**Background**

Growers, hall operators and town services want one robot base that takes different working modules: a sprayer, a load carrier, a mast or an arm. We need a four-wheeled, battery-electric robot chassis for firm ground, indoors and out. Rows, aisles and doorways leave little room to turn. We expect to build 25 a year.

**Goals**

- Carry a 50 kg module with its centre up to 150 mm above the mounting deck. The deck also takes 2,000 N, shared by the four module bolts.
- Reach 2 m/s on the level, climb 15° fully loaded, and stay there without power.
- Turn on the spot, drive square sideways at 0.5 m/s on level ground, and crab up to 40° from straight ahead.
- Cross 50 mm steps at 0.25 m/s.
- Drive for four hours at 1 m/s on level, firm ground with full payload, not counting the module's own consumption.
- An emergency stop, within reach in every wheel position, cuts drive and module power. A stopped or flat robot can still be pushed by hand.
- A damaged tyre is changed without opening a motor or gearbox.

**Constraints**

- With wheels straight: at most 750 mm wide and 950 mm long. Deck at most 360 mm above ground, ground clearance at least 100 mm, mass without module at most 80 kg.
- Existing modules fix the deck interface: four M8 threads, 250 mm across by 300 mm along the robot; a 10 mm and an 8 mm locating pin, 236 mm apart across the middle; a flat seat; one 16-pin connector for power, data and stop circuits.
- Rain, dust and splashed mud, from -10 to 40 °C.
- Aim for a build cost of €12,000, with at most €5,000 of dedicated tooling for the whole product.

# The design

**What the ground asks of each wheel**

I allow 70 kg for the chassis, so the loaded robot weighs 120 kg and each wheel carries 294 N. On 15° the slope pulls with 120 × 9.81 × sin 15° = 305 N. Rolling resistance of an assumed 5 % adds 57 N. Shared by four tyres of 320 mm, that is 14.5 N m a wheel; holding still takes 12.2 N m.

The step is the hard case for the structure. With no springs, the robot can stand on two diagonal wheels at 589 N each. That twists the frame with 589 N × 280 mm = 165 N m. A 50 mm edge meets the tyre 47° from the bottom and pushes back with about 620 N at that load.

**Where a wheel can turn**

Skid steering is cheap, but it can't go sideways and it tears turf. Mecanum wheels go sideways, but their rollers clog in mud. So all four wheels drive and steer.

The usual pivot goes through the middle of the wheel. Beside a 380 mm body, with a 560 mm track, the tyre would hit the wall after about 17° one way. A fork over the tyre puts its bearing well above 360 mm, beside the module, and a tyre turning in place sweeps a radius of 161 mm, which leaves 238 mm for the body.

I put the pivot at the centre of the body's round corner instead. The kingpins stand 300 by 540 mm apart, each 130 mm inboard of its tyre's middle. The foot of the corner is the knuckle and turns with the wheel, so the tyre swings round the body at a constant distance. Toe-in reaches 90°, where the tyre lies across the end wall; spinning on the spot takes 57°. Toe-out reaches 45°, and for that the body narrows to a 154 mm waist. The battery stands in it.

The price is that headings between 45° and square sideways are out of reach. Sideways, the wheels stand only 340 mm apart along the travel, and the two tyres of an end are 20 mm from each other.

**The wheel**

A direct hub motor would have to give 15 N m inside a 6.5 inch rim. A frameless motor of 120 mm gives 3.2 N m, 7.5 at peak. I gear it 5:1 with a sun of 24 teeth, three planets of 48 and a ring of 120; after losses that is 15 N m rated and 35 peak. At 600 rpm it would drive the robot at 2.01 m/s on the tyre's free radius, and a loaded tyre rolls on a little less, where 1 mm is enough to fall short. So I take it for 630 rpm, which become 126 at the wheel. A spring-applied brake of 4 N m on the rotor holds 20 N m at the wheel, 1.6 times what the slope asks.

The hub runs on a 6004 and a 6201 with their centres 81 mm apart, on either side of the tyre's middle. If the robot skids sideways on two wheels with a friction of 0.8, the outer one carries 589 × 46 / 81 + 470 × 160 / 81 = 1.3 kN, under half of its static rating. The rim is split: with the air let out, five cap screws and six rim screws free the tyre, and the motor stays closed.

**The steering**

The wheel's peak drive puts 35 / 0.16 × 0.13 = 28 N m on the kingpin. The step puts 620 × 0.13 = 81 N m on it. A 100 W gearmotor of 0.32 N m and 100:1, followed by 18 to 30 teeth, gives 45 N m rated and 90 peak at 105°/s. Its brake holds 100 N m.

On the kingpin's axis the gearmotor would block the wheel's cable, so it hangs 84 mm to the side. A belt would have to carry 100 / 0.03 = 3.3 kN without jumping, and it needs tensioning. I use case-hardened spur gears of module 2, 16 mm wide, with an idler. The pinion's teeth see about 340 MPa at that load.

The kingpin is 42CrMo4, 25 mm with a 15 mm bore, in two preloaded 32005 tapered rollers. The same skid bends it at the lower one with 589 × 0.13 + 470 × 0.2 = 170 N m, or 130 MPa. A dowel in the knuckle meets the ends of a rebate in the housing 1° beyond the working range.

**A frame that twists**

A welded frame would need its kingpin seats machined after welding. I bolt sheet to two milled 25 mm plates of 6061 instead; each plate has both kingpin seats and both gearmotor seats bored in one set-up. Two side members of 5 mm 5052 join them, with a 3 mm floor tray riveted to both. The side members' feet take the 165 N m. I estimate 150 MPa there at 1° of twist. That is close enough to the sheet's yield to need a test, so the slits beside the feet end in rounds. It also exceeds the 115 MPa or so that 5052 endures for 500 million cycles, so before release the feet need a fatigue sum, and thicker sheet if they fail it.

The 4 mm deck lies on the side members' flanges, with its top at 326 mm. A round bush and a slotted one take the module's pins.

**A shell without moulds**

Moulds for a body this size would use up the €5,000, and 25 sets a year don't repay them. The shell is sintered PA12 in six pieces, painted, and bonded on laps and straps into a tub and an upper part. Nylon moves more than aluminium: about 0.08 mm per metre and kelvin, so 0.7 mm at the farthest floor screw over 30 K. The M5 screws stand in 7 mm holes, which leave 1 mm.

The same volume decides the rest. Round pieces are turned, knuckles and plates milled, sheet laser-cut and bent. Motors, brakes, gearmotors, bearings and controllers are bought.

**Power, cables and stopping**

A 51.2 V, 24 Ah pack holds 1.23 kWh. At 1 m/s I reckon 120 W for driving at half efficiency, 56 W to hold eight brakes open and some 30 W for electronics, so about six hours.

One hybrid cable a wheel runs through shaft, knuckle and kingpin to the controller at the other end of its side. Its plug of 14 mm passes the 15 mm bore, and the long loose run takes the steering as twist.

The stop button cuts the contactor, the module's 24 V and 12 V and the controllers' torque, and all brakes close. A release button lifts them while it is held, from the robot's supply or from 24 V at the charge socket. These controls sit 299 mm up in the rear wall. With the wheels sideways, the tyres at that height come no nearer than 91 mm to the centreline, and the outermost button ends at 75.

**Assembly and service**

Wheels, axle plates, frame and shell are built aside. The frame goes down into the tub; knuckles come up from below, the kingpins' gears and the guards go on from above, and then the wheels are clamped in. Battery, boards and lids follow, then shoulder and deck. Two lids in the floor carry converters and switchgear and give access to the controllers' sockets. A gearmotor comes out through a plugged hole in the floor.

**Check against the brief**

- Payload: met by calculation on the level and, but for the climb below, on the slope; the drive and holding figures include it, and even with all the weight 476 mm up, 15° shifts it by only 128 mm of the 250 to the axle. Deck at 2,000 N: about 80 MPa beside the bolts; to be tested.
- 2 m/s: not shown yet; the sum holds down to a rolling radius of 152 mm, 8 less than the free one: 2π × 0.152 × 126 / 60 = 2.0 m/s. Whether the hub motors reach their 630 rpm on a low battery is to be tested; if not, they need a faster winding. Climb of 15°: to be tested; 14.5 of 15 N m leaves little to spare, and it rests on an assumed rolling resistance; above 6 % the hub motors must be stronger. Holding: met, 20 against 12.2 N m.
- Turning on the spot and square sideways: met, at 57° and 90°. The 0.5 m/s is a controller limit, because of the short base: a dead stop lifts the weight by at most 0.5² / (2 × 9.81) = 0.013 m, and tipping takes 0.029 even from 476 mm up. Crabbing: met, 45°.
- 50 mm steps: to be tested, for the climb and, after the fatigue sum, for the frame.
- Four hours: about six reckoned; to be tested.
- Stop, reach and pushing: provided and clear of the tyres; every stop function to be tested. Module power: provided. The contactor alone would cut the module's 51.2 V but leave its fused 24 V and 12 V on, so a two-pole relay on the power board, in the same stop loop, switches these two as well; the module's electronics restart after every stop. A module bumper that needs this supply could not close the loop again, which must be checked on the existing modules. With the brakes lifted on a slope, the robot rolls until the button is let go. That stays open: the release needs a speed cut-out, which isn't in the model yet.
- Tyre change: met, by the split rim.
- Width 668 mm of 750, length 820 of 950, deck 326 of 360: met. Clearance: met, 122 mm under the lid screws for 100 asked.
- Mass: met. My estimate was 62 kg; adding up the pieces gives nearer 70 of the 80 allowed, which is why I load everything with 70.
- Module interface: met for bolts (250 × 300 mm), pins (236 mm), seat and socket. The shell's sides stand 59 mm above the deck, so a module has to fit between them or step over them. Whether the existing ones do must be asked of the buyer; if not, the sides must come down.
- Rain and mud: seals, gaskets and drains are in place; to be tested. Temperature: the shell has its room; battery and electronics to be tested. Below 0 °C the pack can't be charged; whether it needs a heater, the buyer must say.
- Cost: not costed. Bought drives, printed shell and sheet frame spare the moulds, but the €12,000 and the €5,000 aren't shown until quotes are added up.

The weak spot I like least is the gap between the tyres of an end when they stand sideways. There is no guard. Beyond the spinning position the controller holds the steering to 18 N m, which is still 140 N at the tyre. While the tyres close it also holds it to 15°/s, so the last 33° take 2.2 s; at 105°/s they would take only 0.3 s. That doesn't keep a hand out, so protection there is missed. Before release each end needs a safety-rated sensor that stops the steering before the tyres close on a hand; its kind, place and stopping time have to be worked out, and it adds to the cost. The model doesn't have this sensor yet.

design.py (build123d, millimetres) builds the pieces and their assembly, and ends with product, the parts list, where each made piece names the folder of its shop programs. Its other words: bodies: what moves as one, the first standing still; joins: how the copies of a body hold; joints: a tree, each at 0 in the pose drawn; couples: gears, screws, belts and cables; rolls: how it runs on the floor; cables: drawn only; order: each copy with the way it comes from, and how far; show: about six seconds of the product at work; along: threaded on before the wire is fixed; carries: the load of its use; yearly: how many are made in a year; spec: the ratings, loads, sizes and flows of such a product; drives: what moves each axis; tools: tool points with their payload. Part 1 of 3:

FILE: design.py
"""Four-wheeled swerve chassis: four geared hub motors, each steered about the round corner of the tub."""

import math
from functools import cache

from build123d import *


# ---- Skeleton: x across, y along with the front at -y, z up
TYRE_D, TRACK, WHEELBASE = 320, 560, 500
AXLE_Z = TYRE_D / 2
KING_X, KING_Y = 150, 270  # kingpins, at the centres of the tub's corners
SCRUB, TRAIL = TRACK / 2 - KING_X, KING_Y - WHEELBASE / 2
TOE_IN, TOE_OUT, OVERRUN = 90, 45, 1  # steering range, and the room beyond it up to the hard stops
CORNERS = {"front left": (1, -1), "front right": (-1, -1), "rear left": (1, 1), "rear right": (-1, 1)}

# ---- Fits and threads
PRESS, SLIP, BOND, LEAD = 0.05, 0.06, 0.1, 0.5  # on the diameter; LEAD is the lead-in chamfer
PITCH = {3: 0.5, 4: 0.7, 5: 0.8, 6: 1, 8: 1.25}
CLEAR = {3: 3.4, 4: 4.5, 5: 5.5, 6: 6.6, 8: 9}
CORE = {3: 2.5, 4: 3.3, 5: 4.2, 6: 5, 8: 6.8}
SUNK = {5: 11.2, 6: 13.44}  # heads of ISO 10642
CLINCH = {5: (6.4, 8.7, 2), 8: (10.5, 12.7, 13)}  # self-clinching nuts: shank, body, height
CLINCH_CAP = 2  # the M8 ones are closed at their end
BEARINGS = {"6004": (20, 42, 12), "6201": (12, 32, 10), "6903": (17, 30, 7), "608": (8, 22, 7), "32005": (25, 47, 15)}
P7, N7, K5, M6, G6, RETAINED = -0.03, -0.025, 0.01, 0.015, -0.02, 0.03  # bearing fits, from the nominal diameter; RETAINED is the gap of the retaining compound
# The hub's two bearings have C3 clearance and go in with retaining compound; their aluminium seats grip to about 70 C, and the compound holds the rings to 150 C.
SEAT = {name: BEARINGS[name][1] + fit for name, fit in {"6004": N7, "6201": N7, "6903": RETAINED, "608": RETAINED, "32005": P7}.items()}
RUBBER_TIGHT = 0.2  # of the lip seals in their bores and the tyres on their seats

# ---- Shell
CORNER_R, WALL, LIP_T, BOTTOM_R = 40, 3, 5, 3
TUB_X, TUB_Y = KING_X + CORNER_R - 0.1, KING_Y + CORNER_R  # just inside the printer's 380
FLOOR_Z, SEAM_Z, CREASE_Z, LIP_Z = 130, 282, 352, 385
FRONT_RIM_Z, REAR_RIM_Z = 326, 352
SEAM_W, SEAM_STRIP = 2, 3  # the seam between tub and shoulder, and the free height of its sponge strip
# sections of the shoulder: z, front wall, half width at the front corner, at the side and at the rear corner, rear wall
BAND = [(SEAM_Z, TUB_Y, TUB_X, TUB_X, TUB_X, TUB_Y), (300, 306, 188, 195, 193, 310), (318, 301, 186, 199, 188, 309), (335, 296, 186, 204, 197, 308), (CREASE_Z, 292, 188, 208, 206, 308)]
PANEL = [BAND[-1], (LIP_Z + 5, 284, 190, 205, 203, 306)]
SIDE_Y = (-185, 170)  # the straight part of the lips
RIM = [(-330, FRONT_RIM_Z), (-262, FRONT_RIM_Z, 60), (-208, 339, 25), (-176, LIP_Z), (294, LIP_Z), (298, REAR_RIM_Z + 1, 3), (330, REAR_RIM_Z + 1)]
ARCH = [(77, 100), (77, 190, 150), (108, 286, 70), (176, 327, 120), (240, 335)]  # waist and scoop, across the robot
ARCH_END, ARCH_BLEND = 63.5, 20  # the scoop runs forward to the corner, so that the tyre clears it at full toe-out
GROOVE_W, GROOVE_DEEP = 1.4, 0.8
PANEL_Y = (-50, 215)  # upright seams of the lips
SWOOSH = [(-262, SEAM_Z - 1), (-240, SEAM_Z + 3, 12), (-222, 322, 25), (-190, 337, 80), (PANEL_Y[0] - 25, CREASE_Z, 80), (PANEL_Y[0], CREASE_Z)]
LAP, JOGGLE_Z = 8, 278  # tub and shoulder are too long for the printer, so they are printed in parts and bonded on laps and straps
FLOOR_LAP, FLOOR_LAP_Z = 20, (131.8, 133.8)  # half lap of the floor
LAP_PLAY = 0.5  # each side of the straps and the tongue between the tub's halves, filled with polyurethane adhesive
DIAGONAL = Rot(0, 45, 0)  # both ends of the shoulder are drawn as they stand in the printer, from corner to corner
NOTCH_R, NOTCH_Z, NOTCH_TIP, NOTCH_BACK = CORNER_R + 1.8, 205.5, 17, 145  # the foot of each corner turns with its wheel
NOTCH_FLARE = (40, 8)  # from this far along, past the gearmotor, the back wall turns away by this angle, so that the stub clears it at the hard stop
COLLAR_Z, COLLAR_PLAY, COLLAR_RING_T = 228.2, 3, 4  # the collars float round the kingpin housings, and press sponge rings against the axle plates
SHELF_Z, OPENING = 315, (274, 548, 25)  # ledge of the deck's gasket
SPIGOT_W, SPIGOT_H = 220, 8  # the shoulder reaches into the end walls
TAB_ALONG, TAB_Z, TAB_W, TAB_T = 50, 272, 18, 9  # screw tabs in the wheel arches
WASHERS = {"Tub washer": (5.3, 14, 2), "Shoulder washer": (4.3, 12, 2)}  # bore, outside, thickness
HATCH, HATCH_LIP = 63, (67, 2)  # a steering gearmotor comes out through this hole in the floor; the lips of its rubber plug
LID, LID_Y, LID_OPENING = (130, 118, 10), 226, (88, 94, 4)  # service lids under both ends of the floor
LID_SCREW_X, LID_SCREW_PITCH, LID_STRIP_IN, LID_GROOVE = 53, 42, 4.5, (4, 2)  # their sponge strips lie in grooves outside the screws
TUB_HOLE = 7  # for M5: the nylon can shrink and grow on the frame
SCUPPER_X, SCUPPER = 100, (16, 3)  # drains of the gutter round the deck
# fittings in the far end wall and the deck: x, z (y on the deck), panel hole, head, depth behind the face
BUTTON_Z = 299  # in the shoulder, where the tyres leave room for a hand in every pose
STOP_BUTTON, ISOLATOR, CHARGE_SOCKET, RELEASE_BUTTON = (0, BUTTON_Z, 22, 40, 34), (-48, BUTTON_Z, 25, 36, 34), (40, BUTTON_Z, 20, 28, 26), (66, BUTTON_Z, 16, 18, 22)
VENT, MODULE_SOCKET, BUTTON_SEAT = (55, 172, 12, 18, 11), (0, -250, 28, 36, 24), (TUB_Y - 6, TUB_Y + 1)
SHOULDER_FITTINGS = (STOP_BUTTON, ISOLATOR, CHARGE_SOCKET, RELEASE_BUTTON)
PANEL_NUT = (6, 4)  # flats over the thread, height

# ---- Frame
SHEET, BEND_R = 3, 3
SIDE_T, SIDE_R = 5, 6.5  # the side members' feet carry the frame's twist when a wheel leaves the ground
PLATE_Z, PLATE_T, PLATE_END_R, PLATE_LOBE_R = 231, 25, 35.5, 36.5
PLATE_TOP = PLATE_Z + PLATE_T
PLATE_WAY = (56, 200, 8.5)  # cable way between the battery and the plate: width, y of its end, corner
WHEEL_HOLE, SENSOR_HOLE = (58, -22, 15), (67, -8, 10)  # cable holes: inboard of the kingpin, toward the middle, diameter
WEB_X, WEB_Z, WEB_Y, SIDE_END_Y = 62, 141, 158, 268
FOOT_X, FOOT_Y, FLANGE_X, FLANGE_CORNER = 34, 166, 100, 8
WEB_OUT, FOOT_TOP = WEB_X + SIDE_T, PLATE_TOP + SIDE_T
FOOT_RELIEF_Z, FOOT_RELIEF_R = FOOT_TOP + SIDE_R + 0.5, 7  # the slit beside each foot ends in a round
FOOT_RELIEFS = [(s * (FOOT_Y - FOOT_RELIEF_R), FOOT_RELIEF_Z) for s in (-1, 1)]
FLANGE_NOTCH = (77, 200, 56, 6)  # way to the steering pinion and its guard: x, y, length, corner
FRAME_SCREW_X, FRAME_SCREW_Y, STRAP_X, STRAP_SCREW_Y = 47, (205, 255), 45, 178  # the straps' screws also hold the feet down
WINDOWS, WINDOW = (-100, 0, 100), (76, 96, 18, 232)  # lightening holes of the side members: length, height, corner, z
TRAY_Z, TRAY_Y, TRAY_RIM_Z, TRAY_TONGUE, TRAY_CORNER = 134, 286, 164, 63, 8
RIVET_D, RIVET_HEAD, RIVET_Y, RIVET_Z = 5, 8.8, (-140, -84, -28, 28, 84, 140), 153  # countersunk toward the battery
TUB_SCREWS = [(x, y) for x in (-45, 45) for y in (-100, 100)]
LID_SCREWS = [(s * LID_SCREW_X, end * LID_Y + k * LID_SCREW_PITCH) for end in (-1, 1) for s in (-1, 1) for k in (-1, 0, 1)]
DECK, DECK_Z, DECK_T, SPONGE_T = (294, 572, 35), 322, 4, 6
DECK_TOP = DECK_Z + DECK_T
DECK_SCREW_X, DECK_SCREW_Y = 86, (-250, -150, -50, 50, 150, 250)
MODULE_HOLES, BUSH_X = (250, 300), 118  # module interface: four M8, which also take eye bolts for lifting the robot, and two flush bushes
BUSH_BORE, BUSH_SLOT = (10.05, 8), (8.05, 1)  # a bore for a 10 mm pin and a slot along x for an 8 mm one, so that a module fits one way round only
BUSH, BUSH_HEAD, BUSH_RELIEF = (16, 13), 20, (13.7, -4.5, -2)  # M16 x 1.5, countersunk
BATTERY, MAT_T, BATTERY_SOCKET, BATTERY_SOCKET_Z = (120, 312, 164), 4, (54, 8, 16), 285
HANDLE, HANDLE_WELL = (25, 150, 10, 2), (60, 110, 22)  # the pack's webbing handle: width, length, rise, thickness; the room for a hand under it
PAD, PAD_Y, PAD_Z, PAD_ROOM, SIDE_PAD_T = (20, 80, 2), 110, (170, 292), 4, 3  # sponge pads that wedge the battery between webs and straps
BATTERY_Z = TRAY_Z + SHEET + MAT_T
BATTERY_TOP = BATTERY_Z + BATTERY[2]
STRAP_Z = BATTERY_TOP + PAD_ROOM
STRAP_W, STRAP_T, STRAP_LEG_Y, STRAP_END_Y = 20, 2, 158, 188

# ---- Steering, about the kingpin; x toward the wheel, y toward the robot's middle
KNUCKLE_TOP, NECK_X, NECK_W, NECK_R, NECK_SLOPE = 204, 58, 50, 10.5, 12
NECK_BLEND_X = 28  # from here the back of the neck runs into the round
CUP_R, CUP_Z = 34, 178
DRAIN_D, DRAIN_R, DRAIN_AT = 6, 30.5, 227.5  # keeps water off the kingpin's seal
WELL_Z, CHANNEL, CHANNEL_R = 152, ((4, 11), (18, 19)), 7.5  # way of the wheel's cable and its plug
CLAMP_X, CLAMP_R, CLAMP_GAP, CLAMP_SCREW_X, CLAMP_SCREW_SPAN, CLAMP_SINK = 16, 6.5, 0.5, (32, 51), 36, (10.5, 6.5)
CLAMP_CORNER, CLAMP_WALL_X = 10, 42  # the wall beside the clamp ends here, where it is still 2 mm thick
KING_D, KING_BORE, KING_TOP, KING_MOUTH = 25, 15, 283, 23
KING_PILOT, KING_FLANGE, KING_SCREW_R = (26, 3), (62, 6), 23
KING_SCREW_THREAD, CLAMP_THREAD, POST_THREAD = 12, 14, 8  # depths
KING_THREAD, KING_THREAD_Z, KING_RELIEF = (20, 1), 276, (18.4, 2)  # M20 x 1
KING_HEX, KING_HEX_D, KING_HEX_Z, LOCKNUT = 21, 23.8, 257.5, (32, 7)  # over flats and corners; the gear is set on the hexagon with retaining compound
KING_SEAL = (30, 47, 5)
KING_BEARING_Z = (191, 243)
WHEEL_CABLE, SLEEVE, SLEEVE_Z = 7, (16.4, 10), 195  # slit rubber sleeves seal and hold it in the kingpin and in the far axle plate
WHEEL_PLUG, PLUG_NOSE = (14, 22), (10, 8)  # it passes through knuckle, kingpin and plate
STOP_AT, STOP_R, STOP_PIN, STOP_HOLE, STOP_SEAT = 137.5, 30, (6, 24), 5.97, 10
STOP_MIDDLE = STOP_AT - (TOE_IN - TOE_OUT) / 2
REBATE_R, REBATE_W, REBATE_H = 30.5, 8, 8
REBATE_ARC = TOE_IN + TOE_OUT + 2 * OVERRUN - 3.3
HOUSING_Z, HOUSING_D, HOUSING_SEAT, HOUSING_BORE = 185, 62, 56, 41
HOUSING_TOP = KING_BEARING_Z[1] + BEARINGS["32005"][2]
HOUSING_LOCK = (237, 6.2, 3)  # set screw's seat: z, diameter, depth
STEER_MODULE, KING_TEETH, IDLER_TEETH, PINION_TEETH, STEER_Z = 2, 30, 26, 18, (259, 275)  # greased spur gears
KING_GEAR_NOSE_R, PINION_HUB, PINION_KEY = 16, (13, 285.5), (5, 25, 2.3)  # DIN 6885: width, length, depth in the hub
IDLER_PIN, IDLER_HOLE, NEEDLES, THRUST_WASHER = (16, 50), 15.97, (22, 16), (16.2, 30, 3)  # HK 1616 on a hardened dowel
CENTRES, MOTOR_AT = 84, 125  # the gearmotor's place
GEARMOTOR_Z, GEARMOTOR, GEARMOTOR_PILOT, GEARMOTOR_SHAFT, GEARMOTOR_SCREW_R = 250, (60, 114), (36, 3), (16, 35, 20), 26
GEARMOTOR_LEAD_Z, GEARMOTOR_THREAD, SHAFT_THREAD = 180, 12, 14
MAGNET_SCREW, MAGNET_HEAD = (5, 12), (20, 2, 13, 6.5)  # it holds the pinion; flange and its height, flats, height of the magnet's face
GUARD_GAP, GUARD_WALL, GUARD_Z, GUARD_EARS, GUARD_EAR = 1.5, 2, (276, 278), (38, (157, 267)), (10, 4)  # the ears lie about the idler
ENCODER_Z = PINION_HUB[1] + MAGNET_HEAD[3] + 1  # the sensor, on the pinion's axis, lies in about 60 mT; the pinion turns 228 degrees from stop to stop
ENCODER_R, ENCODER_EDGE, ENCODER_SCREW_R, ENCODER_INSERT = 23, -17, 18.5, (3, 4)

# ---- Wheel, about its axle; z outward from the tyre's middle
TYRE_W, TREAD_W, TREAD_DROP, TREAD_DEEP = 104, 84, 5, 5
BLOCKS, GROOVE, RIB_Z, SHOULDER_R = 40, 2.6, 26, 143
SEAT_R, FLANGE_R, DISH_R = 165.1 / 2, 89, 79  # 6.5 inch bead seat
RIM_Z, BEAD_Z = 48, (35.5, 43.5)
SPLIT_Z, DISH_Z = 26, 30
VALVE_AT, VALVE_R, VALVE_Z, VALVE_D, VALVE_SLOT = 180, 67, 31, 7, 9
CAP_R, CAP_Z, CAP_RING, CAP_BOSS, CAP_WALL = 55, 46, (27, 31, 52), (6, 11, 54), 2.7
LUGS, LUG_R, LUG_D = 5, 42, 14
STUB_R, STUB_Z, STUB_COLLAR, STUB_CUP = 32.5, (NECK_X - SCRUB, -41.5), (35, 5), (27, -62.5)
COVER_Z, COVER_RING, COVER_BOSS = (-37, -32), (55, -40), (26, -61)
COVER_SPIGOT_Z, COVER_ROOMS, COVER_SCREW_R = -25, ((64, -33), (51, -36)), 73.5
COVER_ORING = (-28.5, 2, 132.9, 2.6)  # z, cord, root, groove
HUB_BORE_R, HUB_FLOOR_Z, HUB_ROOMS = 68, 17, ((46, 27), (20, 30))
HUB_NOSE, HUB_BOSS, RIM_SCREW_R = (52, 38), (21, 45), 73.5
COVER_THREAD, RIM_THREAD, LUG_THREAD, RING_THREAD = 13, 14, 6.5, 6  # depths, all blind
INNER_BEARING_Z, OUTER_BEARING_Z, ROTOR_BEARING_Z, PLANET_BEARING_Z = -52, 30, -19, 7.5
HUB_SEAL = (25, 37, 7)
SHAFT_D, SHAFT_FLATS, SHAFT_END, SHAFT_BORE, SHAFT_OUTLET = 25, 22, -106, (9, -30), (6, -33)
SHAFT_NECK, SHAFT_HEX, POTTING = 15, 13, 15
SHAFT_SHOULDER_Z = OUTER_BEARING_Z - 0.5  # the end bearing floats
CLIPS = {"shaft": (19, 24.2, 1.2, 1.3), "bore": (44.5, 36.5, 1.75, 2), "pin": (7.6, 11, 0.8, 0.9)}  # DIN 471 and 472: groove, other edge, thickness, groove's width
HOLDER_BORE, HOLDER_BOSS, HOLDER_Z, HOLDER_R = 19, (24, -27), (-24, -20, -4), (35.5, 38, 39.5)
STATOR_R, STATOR_SLOTS, WINDING_R, WINDING_OUT = 53.5, 18, (41, 51), 4
MAGNET_R, ROTOR_R, ROTOR_Z, POLES = (54, 57), 60, (-21, 4.5), 20
BELL_Z, BELL_HUB_R, BELL_FLATS, BELL_LIP_R = 1, 18, 34, 59
BRAKE_R, BRAKE_Z, BRAKE_DISC, BRAKE_SCREW_R, BRAKE_LEAD = (19.5, 34), (HOLDER_Z[1], 0), (29, -7, -4), 29.5, (270, 5)
MODULE, SUN, PLANET, RING, BACKLASH = 1, 24, 48, 120, 0.06  # 5:1
ORBIT_R = MODULE * (SUN + PLANET) / 2
GEAR_Z, SUN_SPIGOT, SUN_BORE, PLANET_LIP_R, RING_SCREW_R = (6, 16), (21, -4), 15.8, 9.5, 64.6
PLANET_CORNER = 0.8  # radius at the foot of the bearing's seat
PLANET_LIP_Z = PLANET_BEARING_Z - 0.5
SUN_KNURL_Z = 0.5  # the spigot is a ground pilot up to here, and knurled beyond
CARRIER_R, CARRIER_Z, CARRIER_HUB = 43, (18, 25), (13, 9)
PLANET_PIN_END, PLANET_COLLAR_R, PLANET_HOLE, CARRIER_WINDOW = 5.3, 6, 7.97, 20
WHEEL_MAGNET = (44, COVER_ROOMS[1][0] - BOND / 2, 4)
WHEEL_SENSOR_R = WHEEL_MAGNET[0] - 1  # at the ring's inner edge its field turns in the board's plane, with about 50 mT both ways
HALL_R, HALL_ARC, HALL_SCREWS, HALL_PLUG = (14, 58), 132, (19, 30), (27, -20)  # the plug goes in from the side, 3 mm clear of the cover
HALL_STEP, HALL_SLOT = 3 * 360 / STATOR_SLOTS, 4.6  # the latches stand in three wider slots of the stator, 120 electrical degrees apart, and are set in epoxy
HALL_LATCH_R, HALL_LATCH_H = 52.3, 11  # their leads, and their tops over the board

# ---- Electrics
BOARD_T, BOARD, BOARD_Y, BOARD_HOLES, BOARD_POST = 1.6, (116, 72), 238, (52, 60), 15
BOARD_Z = PLATE_TOP + BOARD_POST
POWER_PLUGS = {"switchgear": (-20, 17), "link": (19, 18), "24 V": (-46, 22), "12 V": (46, 22), "module": (-47, -10)}
SAFETY_PLUGS = {"link": (-19, 18), "bus": (-46, 22), "stop": (0, -18), "release": (-48, 2), "outside": (-45, -24)}
CONTROLLER, CONTROLLER_AT, CONTROLLER_SCREWS, SOCKET_H = (56, 66, 27), (37, 269), [(-18, -11), (18, -11)], 5
CONTROLLER_THREAD = 7
CONTROLLER_POWER_X, CONTROLLER_BUS_X, CONTROLLER_MOTOR_X = 19, 6, 18
CONTROLLER_SOCKET_Z = PLATE_Z - 14
EAR = (3, 6)  # mounting ears of the bought units: thickness, screw from the body
TRAY_TOP = TRAY_Z + SHEET
# units on the service lids: x, y, width, length, height
FUSE, CONTACTOR, BLOCK = SWITCHGEAR = (-32, LID_Y, 22, 44, 32), (-1, LID_Y, 36, 44, 50), (31, LID_Y, 24, 44, 35)
CONVERTERS = [(s * 21.5, -LID_Y, 41, 66, 35) for s in (-1, 1)]
FRONT_STUDS, REAR_STUDS = ([(x, y + s * (length / 2 + EAR[1])) for x, y, _, length, _ in units for s in (-1, 1)] for units in (CONVERTERS, SWITCHGEAR))

BASE = (Align.CENTER, Align.CENTER, Align.MIN)
TOP = (Align.CENTER, Align.CENTER, Align.MAX)


def polar(r, angle):
    return r * math.cos(math.radians(angle)), r * math.sin(math.radians(angle))


def circle_of(r, count, start=0):
    return [polar(r, start + k * 360 / count) for k in range(count)]


def grid(across, along):
    return [(sx * across / 2, sy * along / 2) for sx in (-1, 1) for sy in (-1, 1)]


def outline(points, plane=Plane.XY, edge=fillet):
    """A closed outline; a third number rounds that corner."""
    with BuildSketch() as sketch:
        Polygon(*[p[:2] for p in points], align=None)
        for x, y, size in (p for p in points if len(p) == 3):
            edge(sketch.vertices().sort_by_distance((x, y, 0))[0], size)
    face = sketch.face()
    return plane * (face if face.normal_at().Z > 0 else -face)


def section(*points):
    """Half the section of a round piece, as (radius, z); a third number chamfers that corner."""
    return outline(points, Plane.XZ, chamfer)


@cache
def tapped(d, depth):
    """A blind tapped hole from z = 0 down, with its tap drill three pitches deeper."""
    with BuildPart() as hole:
        end = depth + 3 * PITCH[d]
        revolve(section((0, 0), (d / 2, 0), (d / 2, -depth), (CORE[d] / 2, -depth), (CORE[d] / 2, -end), (0, -end)), Axis.Z)
    return hole.part


def face_up(z):
    return Plane.XY.offset(z)


def from_below(points, z):
    return [Pos(x, y, z) * Rot(180, 0, 0) for x, y in points]


def on_top(points, z):
    return [Pos(x, y, z) for x, y in points]


def flank(teeth, r, thick, module=MODULE):
    """Half the angle of an involute tooth (20 degrees) at radius r."""
    pitch_r, involute = module * teeth / 2, lambda a: math.tan(a) - a
    base = pitch_r * math.cos(math.radians(20))
    return math.degrees(thick / 2 / pitch_r + involute(math.radians(20)) - involute(math.acos(min(base / r, 1))))


def gear(teeth, z, below=1.25, above=1, thick=math.pi * MODULE / 2 - BACKLASH, turn=0):
    pitch_r, step = MODULE * teeth / 2, 360 / teeth
    radii = (pitch_r - below * MODULE, pitch_r, pitch_r + above * MODULE)
    rise, fall, following = ([polar(r, turn + n * step + s * flank(teeth, r, thick)) for r in radii] for n, s in ((0, -1), (0, 1), (1, -1)))
    with BuildLine() as tooth:
        ThreePointArc(*rise), Line(rise[2], fall[2]), ThreePointArc(*reversed(fall)), Line(fall[0], following[0])
    return face_up(z) * Face(Wire([edge.rotate(Axis.Z, k * step) for k in range(teeth) for edge in tooth.edges()]))


def tip_r(teeth):
    return STEER_MODULE * (teeth + 2) / 2


def steering_teeth(teeth):
    """With so few teeth the flanks run on radially inside the base circle."""
    pitch_r, step, thick = STEER_MODULE * teeth / 2, 360 / teeth, math.pi * STEER_MODULE / 2 - BACKLASH
    base = pitch_r * math.cos(math.radians(20))
    radii = (pitch_r - 1.25 * STEER_MODULE, base, (2 * base + pitch_r) / 3, pitch_r, pitch_r + STEER_MODULE / 2, tip_r(teeth))
    rise, fall, following = ([polar(r, n * step + s * flank(teeth, r, thick, STEER_MODULE)) for r in radii] for n, s in ((0, -1), (0, 1), (1, -1)))
    with BuildLine() as tooth:
        for side in (rise, fall):
            Line(*side[:2]), ThreePointArc(*side[1:4]), ThreePointArc(*side[3:])
        Line(rise[-1], fall[-1]), Line(fall[0], following[0])
    return face_up(STEER_Z[0]) * Face(Wire([edge.rotate(Axis.Z, k * step) for k in range(teeth) for edge in tooth.edges()]))


# ---------------------------------------------------------------- Shell


def kingpin_place(sx, sy):
    return Pos(sx * KING_X, sy * KING_Y) * Rot(0, 0, 0 if sx > 0 else 180)


def hand_of(sx, sy):
    """1 where the robot's middle lies toward +y of the kingpin's place, -1 on the mirrored corners."""
    return -sx * sy


def tab_place(sx, sy):
    """On the outer face of a wheel arch's end wall, z pointing out."""
    out, along = Vector(sx, -sy).normalized(), Vector(-sx, -sy).normalized()
    return Plane(Vector(sx * KING_X, sy * KING_Y, TAB_Z) + out * ARCH_END + along * TAB_ALONG, (0, 0, 1), out).location


def rear_wall(x, z, y=TUB_Y):
    return Plane((x, y, z), (1, 0, 0), (0, 1, 0)).location


def slab(y0, y1):
    return Solid.make_box(600, y1 - y0, 400, Plane((-300, y0, 50)))


def arch_section(inset):
    with BuildSketch() as arch:
        add(outline([*ARCH, (ARCH[-1][0], ARCH[0][1])]))
        if inset:
            offset(amount=inset, kind=Kind.INTERSECTION)
    return arch.sketch


@cache
def arches(inset):
    """The room that the tyres sweep on both sides."""
    with BuildPart() as arch:
        extrude(Plane.XZ * arch_section(inset), TUB_Y, both=True)
        tip = KING_X - KING_Y + (ARCH_END - inset) * math.sqrt(2)
        extrude(outline([(tip, 0), (300, tip - 300), (300, 300 - tip)]), 400, mode=Mode.INTERSECT)
        ends = [e for f in arch.faces().filter_by(GeomType.PLANE) if abs(abs(f.normal_at().Y) - math.sqrt(0.5)) < 0.01 for e in f.edges()]
        fillet([e for e in ends if e.center().X < ARCH[-1][0] - 1 and e.center().Z > ARCH[0][1] + 1], ARCH_BLEND + inset)
    return [arch.part, arch.part.rotate(Axis.Z, 180)]


@cache
def notch(inset, hand):
    """The room that a knuckle and its stub sweep."""
    r, tip = NOTCH_R + inset, NOTCH_TIP + inset
    back = Vector(polar(r, NOTCH_BACK))
    knee = back + Vector(polar(NOTCH_FLARE[0], NOTCH_BACK - 90))
    end = knee + Vector(polar(80, NOTCH_BACK - 90 + NOTCH_FLARE[1]))
    with BuildPart() as room:
        with BuildSketch(face_up(FLOOR_Z - 10)):
            Circle(r)
            add(outline([(x, hand * y) for x, y in [(-tip, 0), (-tip, -60), (100, -60), (100, end.Y), *[tuple(p)[:2] for p in (end, knee, back)]]]))
        extrude(amount=NOTCH_Z + inset - FLOOR_Z + 10)
    return room.part


@cache
def tub_skin(inset):
    with BuildPart() as skin:
        with BuildSketch(face_up(FLOOR_Z + inset)):
            RectangleRounded(2 * (TUB_X - inset), 2 * (TUB_Y - inset), CORNER_R - inset)
        extrude(amount=SEAM_Z - FLOOR_Z)
        if inset < BOTTOM_R:
            fillet(skin.edges().group_by(Axis.Z)[0], BOTTOM_R - inset)
        add(arches(inset), mode=Mode.SUBTRACT)
        add([kingpin_place(*c) * notch(inset, hand_of(*c)) for c in CORNERS.values()], mode=Mode.SUBTRACT)
    return skin.part


LIDS = [(0, -LID_Y), (0, LID_Y)]


def lid_band(width):
    """The way of a service lid's strip."""
    with BuildSketch() as band:
        for inset, mode in ((LID_STRIP_IN - width / 2, Mode.ADD), (LID_STRIP_IN + width / 2, Mode.SUBTRACT)):
            RectangleRounded(LID[0] - 2 * inset, LID[1] - 2 * inset, LID[2] - inset, mode=mode)
    return band.sketch


@cache
def tub():
    kingpins = grid(2 * KING_X, 2 * KING_Y)
    with BuildPart() as shell:
        add(tub_skin(0))
        add(tub_skin(WALL), mode=Mode.SUBTRACT)
        split(bisect_by=face_up(SEAM_Z - SEAM_W), keep=Keep.BOTTOM)
        bore = (HOUSING_D + COLLAR_PLAY) / 2
        with Locations(*kingpins):
            add(Solid.revolve(section((0, NOTCH_Z + 1), (bore + WALL, NOTCH_Z + 1), (bore + WALL, COLLAR_Z), (0, COLLAR_Z)), 360, Axis.Z))
            add(Solid.revolve(section((0, NOTCH_Z), (bore, NOTCH_Z), (bore, COLLAR_Z - LEAD), (bore + LEAD, COLLAR_Z), (0, COLLAR_Z)), 360, Axis.Z), mode=Mode.SUBTRACT)
        with BuildSketch(face_up(FLOOR_Z + WALL)):  # pads under the tray
            with Locations(*TUB_SCREWS):
                Circle(10)
            with Locations(*LIDS):
                RectangleRounded(*LID)
        extrude(amount=TRAY_Z - FLOOR_Z - WALL)
        with BuildSketch(face_up(FLOOR_Z)), Locations(*LIDS):
            RectangleRounded(*LID_OPENING)
        extrude(amount=TRAY_Z - FLOOR_Z, mode=Mode.SUBTRACT)
        for at in on_top(LIDS, FLOOR_Z):
            extrude(at * lid_band(LID_GROOVE[0]), LID_GROOVE[1], mode=Mode.SUBTRACT)
        with Locations(*on_top(TUB_SCREWS + LID_SCREWS, TRAY_Z)):
            Hole(TUB_HOLE / 2, 5)
        with Locations(*each(hatch_place, Pos(0, 0, WALL))):
            Hole(HATCH / 2, WALL)
        with Locations(*[tab_place(*c) for c in CORNERS.values()]):
            Hole(CLEAR[4] / 2, 2 * WALL)
    return shell.part


@cache
def make_tub_front():
    with BuildPart() as half:
        add(tub())
        split(bisect_by=Plane.XZ)
        with Locations((0, 0, FLOOR_LAP_Z[0])):
            Box(2 * (ARCH[0][0] - WALL), 2 * (FLOOR_LAP + BOND), WALL, align=BASE, mode=Mode.SUBTRACT)
    return half.part


@cache
def make_tub_rear():
    with BuildPart() as half:
        add(tub())
        split(bisect_by=Plane.XZ, keep=Keep.BOTTOM)
        foot = FLOOR_LAP_Z[0] + BOND
        for gap, length in ((LAP_PLAY, FLOOR_LAP), (-1, -LAP)):  # straps inside the waist and a tongue on the floor, to which the front half is bonded
            with BuildSketch(Plane.XZ):
                add(arch_section(2 * WALL))
                add(arch_section(WALL + gap), mode=Mode.SUBTRACT)
                with Locations((0, foot)):
                    Rectangle(2 * TUB_X, JOGGLE_Z - foot, align=(Align.CENTER, Align.MIN), mode=Mode.INTERSECT)
                mirror(about=Plane.YZ)
                with Locations((0, foot)):
                    Rectangle(2 * (ARCH[0][0] - WALL - gap), FLOOR_LAP_Z[1] - foot, align=(Align.CENTER, Align.MIN))
            extrude(amount=length)
        with Locations(rear_wall(*VENT[:2])):
            Hole(VENT[2] / 2 + 0.2, 2 * WALL)
    return half.part


def shoulder_section(z, front, front_x, side_x, rear_x, rear, inset):
    r, y0, y1 = CORNER_R - inset, CORNER_R - front, rear - CORNER_R
    a, b, c = front_x - inset, side_x - inset, rear_x - inset
    with BuildLine(face_up(z)) as line:
        Line((r - a, y0 - r), (a - r, y0 - r))
        Line((r - c, y1 + r), (c - r, y1 + r))
        for s in (1, -1):
            RadiusArc((s * (a - r), y0 - r), (s * a, y0), -s * r)
            Bezier((s * a, y0), (s * a, y0 + 10), (s * b, SIDE_Y[0] - 40), (s * b, SIDE_Y[0]))
            Line((s * b, SIDE_Y[0]), (s * b, SIDE_Y[1]))
            Bezier((s * b, SIDE_Y[1]), (s * b, SIDE_Y[1] + 40), (s * c, y1 - 30), (s * c, y1))
            RadiusArc((s * c, y1), (s * (c - r), y1 + r), -s * r)
    return line.wire()


@cache
def shoulder_hull(inset):
    with BuildPart() as hull:
        add(Solid.make_loft([shoulder_section(*row, inset) for row in BAND]))
        add(Solid.make_loft([shoulder_section(*row, inset) for row in PANEL], ruled=True))
    return hull.part


@cache
def shoulder_skin(inset):
    with BuildPart() as skin:
        add(shoulder_hull(inset))
        add(arches(inset), mode=Mode.SUBTRACT)
    return skin.part


@cache
def shoulder_rooms(lower, lower_top, upper, upper_bottom):
    """What lies behind the thin wall under the gasket's shelf, and behind the thick one over it."""
    return [shoulder_skin(lower).split(face_up(lower_top), Keep.BOTTOM), shoulder_skin(upper).split(face_up(upper_bottom), Keep.TOP)]


def lap_rooms(gap, step_z):
    return shoulder_rooms((WALL + gap) / 2, step_z, (LIP_T + gap) / 2, step_z)


@cache
def shoulder_seams():
    """The seam that sweeps up from the tub, the lips' crease and their panel joints."""
    with BuildPart() as seams:
        with BuildSketch(Plane.YZ):
            path = outline([*SWOOSH, (PANEL_Y[0], SEAM_Z - 20), (SWOOSH[0][0], SEAM_Z - 20)])
            add(path)
            offset(amount=GROOVE_W, kind=Kind.INTERSECTION)
            add(path, mode=Mode.SUBTRACT)
            with Locations((PANEL_Y[0], 0)):
                Rectangle(100, 1000, align=(Align.MIN, Align.CENTER), mode=Mode.SUBTRACT)
            with Locations((PANEL_Y[0], CREASE_Z - GROOVE_W / 2)):
                Rectangle(RIM[4][0] - PANEL_Y[0], 1.5 * GROOVE_W, align=Align.MIN)
            with Locations(*[(y, CREASE_Z) for y in PANEL_Y]):
                Rectangle(GROOVE_W, LIP_Z - CREASE_Z + 2, align=(Align.CENTER, Align.MIN))
        extrude(amount=250, both=True)
        add(shoulder_hull(GROOVE_DEEP), mode=Mode.SUBTRACT)
    return seams.part


@cache
def shoulder():
    with BuildPart() as shell:
        add(shoulder_skin(0))
        add(shoulder_rooms(WALL, SHELF_Z, LIP_T, SHELF_Z + WALL), mode=Mode.SUBTRACT)
        with BuildSketch(face_up(SHELF_Z)):
            RectangleRounded(*OPENING)
        extrude(amount=WALL, mode=Mode.SUBTRACT)
        extrude(outline([*RIM, (RIM[-1][0], 420), (RIM[0][0], 420)], Plane.YZ), 250, both=True, mode=Mode.SUBTRACT)
        add(shoulder_seams(), mode=Mode.SUBTRACT)
        for s in (-1, 1):  # spigots into the end walls
            y, z = TUB_Y - WALL - 0.3, SEAM_Z + 0.3
            spigot = [(y, SEAM_Z - SPIGOT_H, 1), (y, z), (y + 1, z), (y + 0.5, SEAM_Z + SPIGOT_H), (y - 2.5, SEAM_Z + SPIGOT_H), (y - 2.5, SEAM_Z - SPIGOT_H)]
            extrude(outline([(s * p[0], *p[1:]) for p in spigot], Plane.YZ, chamfer), SPIGOT_W / 2, both=True)
        for corner in CORNERS.values():  # tabs with the seats of the heat-set inserts
            with Locations(tab_place(*corner)):
                with Locations((0, 0, -WALL - 0.1)):
                    Box(2 * (SEAM_Z - TAB_Z), TAB_W, TAB_T, align=(Align.CENTER, Align.CENTER, Align.MAX))
                with Locations((SEAM_Z - TAB_Z, 0, -WALL / 2)):
                    Box(SPIGOT_H, TAB_W, TAB_T + WALL / 2 + 0.1, align=(Align.MIN, Align.CENTER, Align.MAX))
                Hole(2.5, TAB_T + 2 * WALL)
    return shell.part


@cache
def make_shoulder_front():
    with BuildPart() as piece, Locations(DIAGONAL):
        add(shoulder())
        add(slab(PANEL_Y[0], 400), mode=Mode.SUBTRACT)
        add([room & slab(PANEL_Y[0] - LAP, 400) for room in lap_rooms(-BOND, SHELF_Z + WALL - 0.5)], mode=Mode.SUBTRACT)
    return piece.part


@cache
def make_shoulder_rear():
    with BuildPart() as piece, Locations(DIAGONAL):
        add(shoulder())
        add(slab(-400, PANEL_Y[1]), mode=Mode.SUBTRACT)
        add([room & slab(-400, PANEL_Y[1] + LAP) for room in lap_rooms(-BOND, SHELF_Z + WALL - 0.5)], mode=Mode.SUBTRACT)
        for x, z, d, _, _ in SHOULDER_FITTINGS:
            with Locations(rear_wall(x, z, BUTTON_SEAT[1])):
                Cylinder((d + PANEL_NUT[0]) / 2, BUTTON_SEAT[1] - BUTTON_SEAT[0], align=TOP)
                Hole(d / 2 + 0.2, 10)
        with Locations(*[(s * SCUPPER_X, TUB_Y, SHELF_Z + WALL + 0.2) for s in (-1, 1)]):
            Box(SCUPPER[0], 14, SCUPPER[1], align=(Align.CENTER, Align.CENTER, Align.MIN), mode=Mode.SUBTRACT)
    return piece.part


@cache
def make_lip_left():
    with BuildPart() as piece:
        add(shoulder())
        add([slab(-400, PANEL_Y[0] - LAP), slab(PANEL_Y[1] + LAP, 400)], mode=Mode.SUBTRACT)
        split(bisect_by=Plane.YZ)
        for end in (slab(-400, PANEL_Y[0]), slab(PANEL_Y[1], 400)):
            add(end - lap_rooms(BOND, SHELF_Z - 1), mode=Mode.SUBTRACT)
    return piece.part


@cache
def make_lip_right():
    with BuildPart() as piece:
        add(make_lip_left())
        mirror(about=Plane.YZ, mode=Mode.REPLACE)
    return piece.part


# ---------------------------------------------------------------- Frame


def drive_place(sx, sy):
    """At a kingpin, x toward its gearmotor."""
    return kingpin_place(sx, sy) * Rot(0, 0, hand_of(sx, sy) * MOTOR_AT)


def lock_place(sx, sy):
    """At a kingpin, x toward the set screw of its housing."""
    return kingpin_place(sx, sy) * Rot(0, 0, hand_of(sx, sy) * STOP_MIDDLE + 180)


KING_TO_IDLER, IDLER_TO_PINION = (STEER_MODULE * (IDLER_TEETH + teeth) / 2 for teeth in (KING_TEETH, PINION_TEETH))
IDLER_AT = math.degrees(math.acos((KING_TO_IDLER ** 2 + CENTRES ** 2 - IDLER_TO_PINION ** 2) / (2 * KING_TO_IDLER * CENTRES)))
IDLER = polar(KING_TO_IDLER, IDLER_AT)
GUARD_SCREWS = [tuple(Vector(IDLER) + Vector(polar(GUARD_EARS[0], angle)))[:2] for angle in GUARD_EARS[1]]


def handed(sx, sy, x, y, z=0):
    """A place in the steering drive, mirrored with its corner."""
    return drive_place(sx, sy) * Pos(x, hand_of(sx, sy) * y, z)


def spot(place, x=0, y=0):
    return tuple((place * Pos(x, y)).position)[:2]


FRONT = [CORNERS["front left"], CORNERS["front right"]]
MOTOR_SCREWS = circle_of(GEARMOTOR_SCREW_R, 4)
FRAME_SCREWS = [(s * FRAME_SCREW_X, -y) for s in (-1, 1) for y in FRAME_SCREW_Y]
STRAP_SCREWS = [(s * STRAP_X, -STRAP_SCREW_Y) for s in (-1, 1)]
BOARD_POSTS = [(x, y - BOARD_Y) for x, y in grid(*BOARD_HOLES)]
CONTROLLER_HOLES = [(s * CONTROLLER_AT[0] + x, y - CONTROLLER_AT[1]) for s in (-1, 1) for x, y in CONTROLLER_SCREWS]
GUARD_TAPS, IDLER_HOLES = [spot(handed(*c, *p)) for c in FRONT for p in GUARD_SCREWS], [spot(handed(*c, *IDLER)) for c in FRONT]
MOTOR_HOLES = [spot(drive_place(*c), CENTRES + x, y) for c in FRONT for x, y in MOTOR_SCREWS]
MODULE_NUTS, BUSHES = grid(*MODULE_HOLES), [(-BUSH_X, 0), (BUSH_X, 0)]
DECK_SCREWS = [(s * DECK_SCREW_X, y) for s in (-1, 1) for y in DECK_SCREW_Y]
RIVET_HOLE, RIVET_SEATS = RIVET_D + 0.1, [Pos(WEB_X, y, RIVET_Z) * Rot(0, -90, 0) for y in RIVET_Y]


def countersunk(d, head, depth):
    return Solid.revolve(section((0, 0), (head / 2, 0), (d / 2, (d - head) / 2), (d / 2, -depth), (0, -depth)), 360, Axis.Z)


def cable_hole(hole, sx, sy):
    return sx * (KING_X - hole[0]), sy * (KING_Y - hole[1])


def axle_plate_plan():
    (kx, ky), (mx, my) = spot(drive_place(1, -1)), spot(drive_place(1, -1), CENTRES)
    side = MOTOR_AT - 90 - math.degrees(math.asin((PLATE_LOBE_R - PLATE_END_R) / CENTRES))
    with BuildSketch(face_up(PLATE_Z)) as plan:
        with BuildLine():
            end = CenterArc((kx, ky), PLATE_END_R, -90, side + 90)
            lobe = CenterArc((mx, my), PLATE_LOBE_R, side, 90 - side)
            Line((0, ky - PLATE_END_R), end @ 0), Line(end @ 1, lobe @ 0), Line(lobe @ 1, (0, my + PLATE_LOBE_R))
            mirror(about=Plane.YZ)
        make_face()
        with Locations((0, -PLATE_WAY[1])):
            RectangleRounded(PLATE_WAY[0], 80, PLATE_WAY[2], align=(Align.CENTER, Align.MIN), mode=Mode.SUBTRACT)
    return plan.sketch


@cache
def make_axle_plate():
    """Drawn as the front one; it carries two kingpin housings, with their idlers and steering gearmotors."""
    with BuildPart() as plate:
        extrude(axle_plate_plan(), PLATE_T)
        for corner in FRONT:
            with Locations(kingpin_place(*corner) * Pos(0, 0, PLATE_Z) * Rot(180, 0, 0)):
                CounterSinkHole(HOUSING_SEAT / 2, HOUSING_SEAT / 2 + LEAD, PLATE_T, 90)
            with Locations(lock_place(*corner) * Pos(PLATE_END_R, 0, HOUSING_LOCK[0]) * Rot(0, 90, 0)):
                Hole(6 / 2, 10)
            with Locations(drive_place(*corner) * Pos(CENTRES, 0, PLATE_Z) * Rot(180, 0, 0)):
                CounterBoreHole((GEARMOTOR_PILOT[0] + SLIP / 2) / 2, (GEARMOTOR[0] + 1) / 2, GEARMOTOR_Z - PLATE_Z, PLATE_T)
            for hole in (WHEEL_HOLE, SENSOR_HOLE):
                with Locations(cable_hole(hole, *corner)):
                    Hole(hole[2] / 2)
        for d, points in ((8, FRAME_SCREWS), (6, STRAP_SCREWS), (CLEAR[4], CONTROLLER_HOLES), (IDLER_HOLE, IDLER_HOLES)):
            with Locations(*points):
                Hole(d / 2)
        with Locations(*on_top(MOTOR_HOLES, PLATE_TOP)):
            add(countersunk(CLEAR[5], SUNK[5], PLATE_TOP - GEARMOTOR_Z), mode=Mode.SUBTRACT)
        with Locations(*on_top(BOARD_POSTS + GUARD_TAPS, PLATE_TOP)):
            add(tapped(3, POST_THREAD), mode=Mode.SUBTRACT)
    return plate.part


@cache
def make_side_member():
    """Drawn as the left one: a web, a flange under the deck and two feet on the axle plates."""
    x0, x1, out = WEB_X, WEB_OUT, SIDE_R + SIDE_T
    flange = [(x0, DECK_Z, out), (FLANGE_X, DECK_Z), (FLANGE_X, DECK_Z - SIDE_T), (x1, DECK_Z - SIDE_T, SIDE_R)]
    foot = [(x1, FOOT_RELIEF_Z), (x1, PLATE_TOP, out), (FOOT_X, PLATE_TOP), (FOOT_X, FOOT_TOP), (x0, FOOT_TOP, SIDE_R), (x0, FOOT_RELIEF_Z)]
    with BuildPart() as side:
        extrude(outline([(x0, FOOT_RELIEF_Z), *flange, (x1, FOOT_RELIEF_Z)], Plane.XZ), SIDE_END_Y, both=True)
        extrude(outline([(x0, WEB_Z), (x1, WEB_Z), (x1, FOOT_RELIEF_Z), (x0, FOOT_RELIEF_Z)], Plane.XZ), WEB_Y, both=True)
        for y in (SIDE_END_Y, -FOOT_Y):
            extrude(outline(foot, Plane.XZ.offset(-y)), SIDE_END_Y - FOOT_Y)
        fillet(side.edges().filter_by(Axis.Z).group_by(Axis.X)[-1], FLANGE_CORNER)
        extrude(flange_notch_plan(), SIDE_T, mode=Mode.SUBTRACT)
        with BuildSketch(Plane.YZ.offset(x0)):
            with Locations(*[(y, WINDOW[3]) for y in WINDOWS]):
                RectangleRounded(*WINDOW[:3])
            with Locations(*FOOT_RELIEFS):
                Circle(FOOT_RELIEF_R)
        extrude(amount=SIDE_T, mode=Mode.SUBTRACT)
        with Locations(*RIVET_SEATS):
            add(countersunk(RIVET_HOLE, RIVET_HEAD, SIDE_T), mode=Mode.SUBTRACT)
        for d, points, z in side_member_holes():
            with Locations(*on_top(points, z)):
                Hole(d / 2, SIDE_T)
    return side.part


def flange_notch_plan():
    with BuildSketch(face_up(DECK_Z - SIDE_T)) as plan, Locations(*[(FLANGE_NOTCH[0], s * FLANGE_NOTCH[1]) for s in (-1, 1)]):
        RectangleRounded(FLANGE_X, *FLANGE_NOTCH[2:], align=(Align.MIN, Align.CENTER))
    return plan.sketch


def side_member_holes():
    feet = lambda x, ys: [(x, s * y) for s in (-1, 1) for y in ys]
    return [(CLEAR[8], feet(FRAME_SCREW_X, FRAME_SCREW_Y), FOOT_TOP), (CLEAR[6], feet(STRAP_X, [STRAP_SCREW_Y]), FOOT_TOP),
            (CLINCH[5][0], [p for p in DECK_SCREWS if p[0] > 0], DECK_Z)]


@cache
def make_floor_tray():
    inside, outside = WEB_OUT, WEB_OUT + SHEET
    half = [(outside, TRAY_Z, BEND_R + SHEET), (outside, TRAY_RIM_Z), (inside, TRAY_RIM_Z), (inside, TRAY_TOP, BEND_R)]
    with BuildPart() as tray:
        extrude(outline([*half, *[(-p[0], *p[1:]) for p in reversed(half)]], Plane.XZ), WEB_Y, both=True)
        with BuildSketch(face_up(TRAY_Z)):
            RectangleRounded(2 * TRAY_TONGUE, 2 * TRAY_Y, TRAY_CORNER)
            with Locations(*LIDS):
                RectangleRounded(*LID_OPENING, mode=Mode.SUBTRACT)
        extrude(amount=SHEET)
        with BuildSketch(Plane.YZ):
            with Locations(*[(y, RIVET_Z) for y in RIVET_Y]):
                Circle(RIVET_HOLE / 2)
        extrude(amount=outside, both=True, mode=Mode.SUBTRACT)
        with Locations(*on_top(TUB_SCREWS + LID_SCREWS, TRAY_TOP)):
            Hole(CLINCH[5][0] / 2, SHEET)
    return tray.part

def service_lid(end, studs):
    with BuildPart() as lid:
        with BuildSketch(face_up(FLOOR_Z - SHEET)), Locations((0, end * LID_Y)):
            RectangleRounded(*LID)
        extrude(amount=SHEET)
        for d, points in ((CLEAR[5], [p for p in LID_SCREWS if p[1] * end > 0]), (4, studs)):
            with Locations(*on_top(points, FLOOR_Z)):
                Hole(d / 2, SHEET)
    return lid.part


@cache
def make_lid_front():
    """It carries the converters, and cools them."""
    return service_lid(-1, FRONT_STUDS)


@cache
def make_lid_rear():
    """It carries the fuses and the contactor."""
    return service_lid(1, REAR_STUDS)


@cache
def make_collar_ring():
    """Sponge, drawn at its free thickness: the tub's collar presses it up by 30 %."""
    with BuildPart() as ring:
        with BuildSketch():
            Circle(PLATE_END_R)
            Circle((HOUSING_D + 0.2) / 2, mode=Mode.SUBTRACT)
        extrude(amount=COLLAR_RING_T)
    return ring.part


@cache
def make_deck():
    with BuildPart() as deck:
        with BuildSketch(face_up(DECK_Z)):
            RectangleRounded(*DECK)
        extrude(amount=DECK_T)
        for d, head, points in ((CLEAR[5], SUNK[5], DECK_SCREWS), (BUSH[0], BUSH_HEAD, BUSHES)):
            with Locations(*on_top(points, DECK_TOP)):
                add(countersunk(d, head, DECK_T), mode=Mode.SUBTRACT)
        for d, points in ((CLINCH[8][0], MODULE_NUTS), (MODULE_SOCKET[2] + 0.4, [MODULE_SOCKET[:2]])):
            with Locations(*on_top(points, DECK_TOP)):
                Hole(d / 2, DECK_T)
    return deck.part


@cache
def make_deck_gasket():
    """Sponge, drawn at its free thickness: the deck presses it down by a third."""
    with BuildPart() as gasket:
        with BuildSketch(face_up(SHELF_Z + WALL)):
            RectangleRounded(DECK[0] - 2, DECK[1] - 2, DECK[2] - 1)
            RectangleRounded(OPENING[0] + 2, OPENING[1] + 4, OPENING[2] + 1, mode=Mode.SUBTRACT)
        extrude(amount=SPONGE_T)
    return gasket.part


def bush_outside():
    (d, length), (relief, z0, z1), head = BUSH, BUSH_RELIEF, BUSH_HEAD / 2 - 0.3
    return [(0, -length), (d / 2, -length, 1), (d / 2, z0), (relief / 2, z0), (relief / 2, z1), (d / 2, z1), (head, -0.3), (head, 0)]


@cache
def make_locating_bush():
    """Closed below; its head is bedded in sealant."""
    bore, deep = BUSH_BORE
    with BuildPart() as bush:
        revolve(section(*bush_outside(), (bore / 2, 0, LEAD), (bore / 2, -deep), (4, -deep), (4, -deep - 1), (0, -deep - 1)), Axis.Z)
    return bush.part


def bush_slot_plan():
    with BuildSketch() as plan:
        SlotCenterToCenter(BUSH_SLOT[1], BUSH_SLOT[0])
    return plan.sketch


@cache
def make_slotted_bush():
    """A blade in the slot holds it in line with the other bush while its nut is tightened."""
    with BuildPart() as bush:
        revolve(section(*bush_outside(), (0, 0)), Axis.Z)
        extrude(bush_slot_plan(), -BUSH_BORE[1], mode=Mode.SUBTRACT)
        chamfer(bush.faces().sort_by(Axis.Z)[-1].inner_wires()[0].edges(), LEAD)
    return bush.part


def strap_line(t):
    """The underside (t = 0) or the top of the hat that holds the battery down."""
    foot, top = FOOT_TOP + t, STRAP_Z + t
    half = [(STRAP_END_Y, foot), (STRAP_LEG_Y + t, foot, 2 * STRAP_T - t), (STRAP_LEG_Y + t, top, STRAP_T + t)]
    return [*half, *[(-p[0], *p[1:]) for p in reversed(half)]]


@cache
def make_battery_strap():
    with BuildPart() as strap:
        extrude(outline([*strap_line(0), *reversed(strap_line(STRAP_T))], Plane.YZ), STRAP_W / 2, both=True)
        with Locations((0, -STRAP_SCREW_Y), (0, STRAP_SCREW_Y)):
            Hole(CLEAR[6] / 2)
    return strap.part


@cache
def make_battery_mat():
    with BuildPart() as mat:
        with BuildSketch():
            RectangleRounded(*BATTERY[:2], 5)
            with Locations(*TUB_SCREWS):
                Circle(7, mode=Mode.SUBTRACT)
        extrude(amount=MAT_T)
    return mat.part


def sponge_pad(thickness):
    """Drawn at its free thickness: strap or web presses it in by a third."""
    with BuildPart() as pad:
        with BuildSketch():
            RectangleRounded(*PAD)
        extrude(amount=thickness)
    return pad.part


@cache
def make_battery_pad():
    return sponge_pad(SPONGE_T)


@cache
def make_battery_side_pad():
    return sponge_pad(SIDE_PAD_T)


# ---------------------------------------------------------------- Steering

SHAFT_TOP, SHAFT_BOTTOM = AXLE_Z + SHAFT_FLATS / 2, AXLE_Z - SHAFT_FLATS / 2
KING_SCREWS = circle_of(KING_SCREW_R, 4, STOP_AT - 45)
CLAMP_SCREWS = [(x, s * CLAMP_SCREW_SPAN / 2) for x in CLAMP_SCREW_X for s in (-1, 1)]
KING_FLANGE_TOP = CUP_Z + KING_FLANGE[1]


def knuckle_plan():
    front, back = TRAIL - NECK_W / 2, TRAIL + NECK_W / 2
    tangent = math.degrees(math.atan2(back, NECK_BLEND_X) + math.acos(CORNER_R / math.hypot(NECK_BLEND_X, back)))
    with BuildSketch(face_up(FLOOR_Z)) as plan:
        Circle(CORNER_R)
        add(outline([(0, front), (NECK_X, front, 2), (NECK_X, back, 2), (NECK_BLEND_X, back), polar(CORNER_R, tangent)]))
        fillet(plan.vertices().sort_by_distance((CORNER_R, front, 0))[0], NECK_R)
    return plan.sketch


def clamp_pocket_plan():
    front = TRAIL - NECK_W / 2
    return outline([(CLAMP_X, front, CLAMP_CORNER), (CLAMP_WALL_X, front), (CLAMP_WALL_X, front - NECK_R), (80, front - NECK_R), (80, 60), (CLAMP_X, 60)])


def shaft_slot_plan():
    y0, y1 = (TRAIL + s * (SHAFT_D + SLIP) / 2 for s in (-1, 1))
    return outline([(CLAMP_X, y0, CLAMP_R), (80, y0), (80, y1), (CLAMP_X, y1, CLAMP_R)])


def cable_well_plan():
    with BuildSketch() as plan:
        Circle((KING_PILOT[0] + SLIP) / 2)
        a, b = map(Vector, CHANNEL)
        SlotCenterPoint((a + b) / 2, b, 2 * CHANNEL_R)
    return plan.sketch


@cache
def make_knuckle():
    """Front left and rear right: the foot of the tub's corner, with the neck that grips the wheel shaft."""
    with BuildPart() as knuckle:
        extrude(knuckle_plan(), KNUCKLE_TOP - FLOOR_Z)
        slope = [(NECK_X - NECK_SLOPE - 1, KNUCKLE_TOP + 1), (NECK_X + 1, KNUCKLE_TOP + 1), (NECK_X + 1, KNUCKLE_TOP - NECK_SLOPE - 1)]
        extrude(outline(slope, Plane.XZ), 60, both=True, mode=Mode.SUBTRACT)
        with Locations((0, 0, KNUCKLE_TOP)):
            CounterSinkHole(CUP_R, CUP_R + LEAD, KNUCKLE_TOP - CUP_Z, 90)
        extrude(face_up(WELL_Z) * cable_well_plan(), CUP_Z - WELL_Z, mode=Mode.SUBTRACT)
        extrude(face_up(FLOOR_Z) * clamp_pocket_plan(), SHAFT_BOTTOM + CLAMP_GAP - FLOOR_Z, mode=Mode.SUBTRACT)
        extrude(face_up(FLOOR_Z) * shaft_slot_plan(), SHAFT_TOP - FLOOR_Z, mode=Mode.SUBTRACT)
        with Locations(*on_top(KING_SCREWS, CUP_Z)):
            add(tapped(6, KING_SCREW_THREAD), mode=Mode.SUBTRACT)
        with Locations(*from_below([(x, TRAIL + y) for x, y in CLAMP_SCREWS], SHAFT_BOTTOM + CLAMP_GAP)):
            add(tapped(6, CLAMP_THREAD), mode=Mode.SUBTRACT)
        with Locations((*polar(STOP_R, STOP_AT), CUP_Z)):
            Hole(STOP_HOLE / 2, STOP_SEAT)
        with Locations((*polar(DRAIN_R, DRAIN_AT), CUP_Z)):
            Hole(DRAIN_D / 2, CUP_Z - FLOOR_Z)
    return knuckle.part


@cache
def make_knuckle_mirrored():
    with BuildPart() as knuckle:
        add(make_knuckle())
        mirror(about=Plane.XZ, mode=Mode.REPLACE)
    return knuckle.part


def axle_clamp_plan():
    x, y = CLAMP_X + 0.3, NECK_W / 2 - 0.3
    return outline([(x, -y, CLAMP_CORNER), (NECK_X, -y, 2), (NECK_X, y, 2), (x, y, CLAMP_CORNER)], face_up(FLOOR_Z))


@cache
def make_axle_clamp():
    with BuildPart() as clamp:
        extrude(axle_clamp_plan(), SHAFT_BOTTOM - FLOOR_Z)
        with Locations(*from_below(CLAMP_SCREWS, FLOOR_Z)):
            CounterBoreHole(CLEAR[6] / 2, CLAMP_SINK[0] / 2, CLAMP_SINK[1], SHAFT_BOTTOM - FLOOR_Z)
    return clamp.part


@cache
def make_kingpin():
    """The notch for the stop pin lies toward +x."""
    r, pilot, flange, land = KING_D / 2, KING_PILOT[0] / 2, KING_FLANGE[0] / 2, KING_SEAL[0] / 2
    z0, relief = CUP_Z - KING_PILOT[1], KING_THREAD_Z - KING_RELIEF[1]
    tight, cone_top = r + M6 / 2, KING_BEARING_Z[0] + BEARINGS["32005"][2]
    with BuildPart() as pin:
        revolve(section((KING_MOUTH / 2, z0), (pilot, z0, LEAD), (pilot, CUP_Z), (flange, CUP_Z, 0.3), (flange, KING_FLANGE_TOP, 0.3), (land, KING_FLANGE_TOP),
                        (land, KING_BEARING_Z[0], LEAD), (tight, KING_BEARING_Z[0]), (tight, cone_top), (r, cone_top + 2), (r, KING_HEX_Z - 1), (KING_HEX_D / 2, KING_HEX_Z), (KING_HEX_D / 2, relief, LEAD),
                        (KING_RELIEF[0] / 2, relief), (KING_RELIEF[0] / 2, KING_THREAD_Z), (KING_THREAD[0] / 2, KING_THREAD_Z), (KING_THREAD[0] / 2, KING_TOP, 0.7), (KING_BORE / 2, KING_TOP, 1), (KING_BORE / 2, KING_BEARING_Z[0])), Axis.Z)
        with Locations(*on_top(circle_of(KING_SCREW_R, 4, 45), KING_FLANGE_TOP)):
            add(countersunk(CLEAR[6], SUNK[6], KING_FLANGE[1]), mode=Mode.SUBTRACT)
        with Locations((STOP_R, 0, KING_FLANGE_TOP)):
            Hole((STOP_PIN[0] + SLIP) / 2, KING_FLANGE[1])
        with BuildSketch(face_up(KING_HEX_Z)):
            Circle(KING_D)
            RegularPolygon((KING_HEX - BOND) / 2, 6, major_radius=False, mode=Mode.SUBTRACT)
        extrude(amount=relief - KING_HEX_Z, mode=Mode.SUBTRACT)
    return pin.part


def rebate_plan():
    with BuildSketch() as plan:
        SlotArc(Edge.make_circle(REBATE_R, start_angle=180 - REBATE_ARC / 2, end_angle=180 + REBATE_ARC / 2), REBATE_W)
    return plan.sketch


@cache
def make_kingpin_housing():
    """The set screw's seat lies toward +x, the rebate for the stop pin opposite."""
    r, seat, cup, bore = HOUSING_D / 2, (HOUSING_SEAT + PRESS) / 2, SEAT["32005"] / 2, HOUSING_BORE / 2
    lower, upper = KING_BEARING_Z[0] + BEARINGS["32005"][2], KING_BEARING_Z[1]
    with BuildPart() as housing:
        revolve(section((cup, HOUSING_Z, LEAD), (r, HOUSING_Z, 1), (r, PLATE_Z, 0.3),
                        (seat, PLATE_Z), (seat, HOUSING_TOP, 1), (cup, HOUSING_TOP, LEAD), (cup, upper), (bore, upper), (bore, lower), (cup, lower)), Axis.Z)
        extrude(face_up(HOUSING_Z) * rebate_plan(), REBATE_H, mode=Mode.SUBTRACT)
        with Locations(Pos(HOUSING_SEAT / 2, 0, HOUSING_LOCK[0]) * Rot(0, 90, 0)):
            Hole(HOUSING_LOCK[1] / 2, HOUSING_LOCK[2])
    return housing.part


STEER_W = STEER_Z[1] - STEER_Z[0]
NEEDLE_SEAT, PINION_BORE, KEYWAY_R = NEEDLES[0] - 0.02, GEARMOTOR_SHAFT[0] + 0.02, GEARMOTOR_SHAFT[0] / 2 + PINION_KEY[2]
ENCODER_SPOTS = [(0, s * ENCODER_SCREW_R) for s in (-1, 1)]
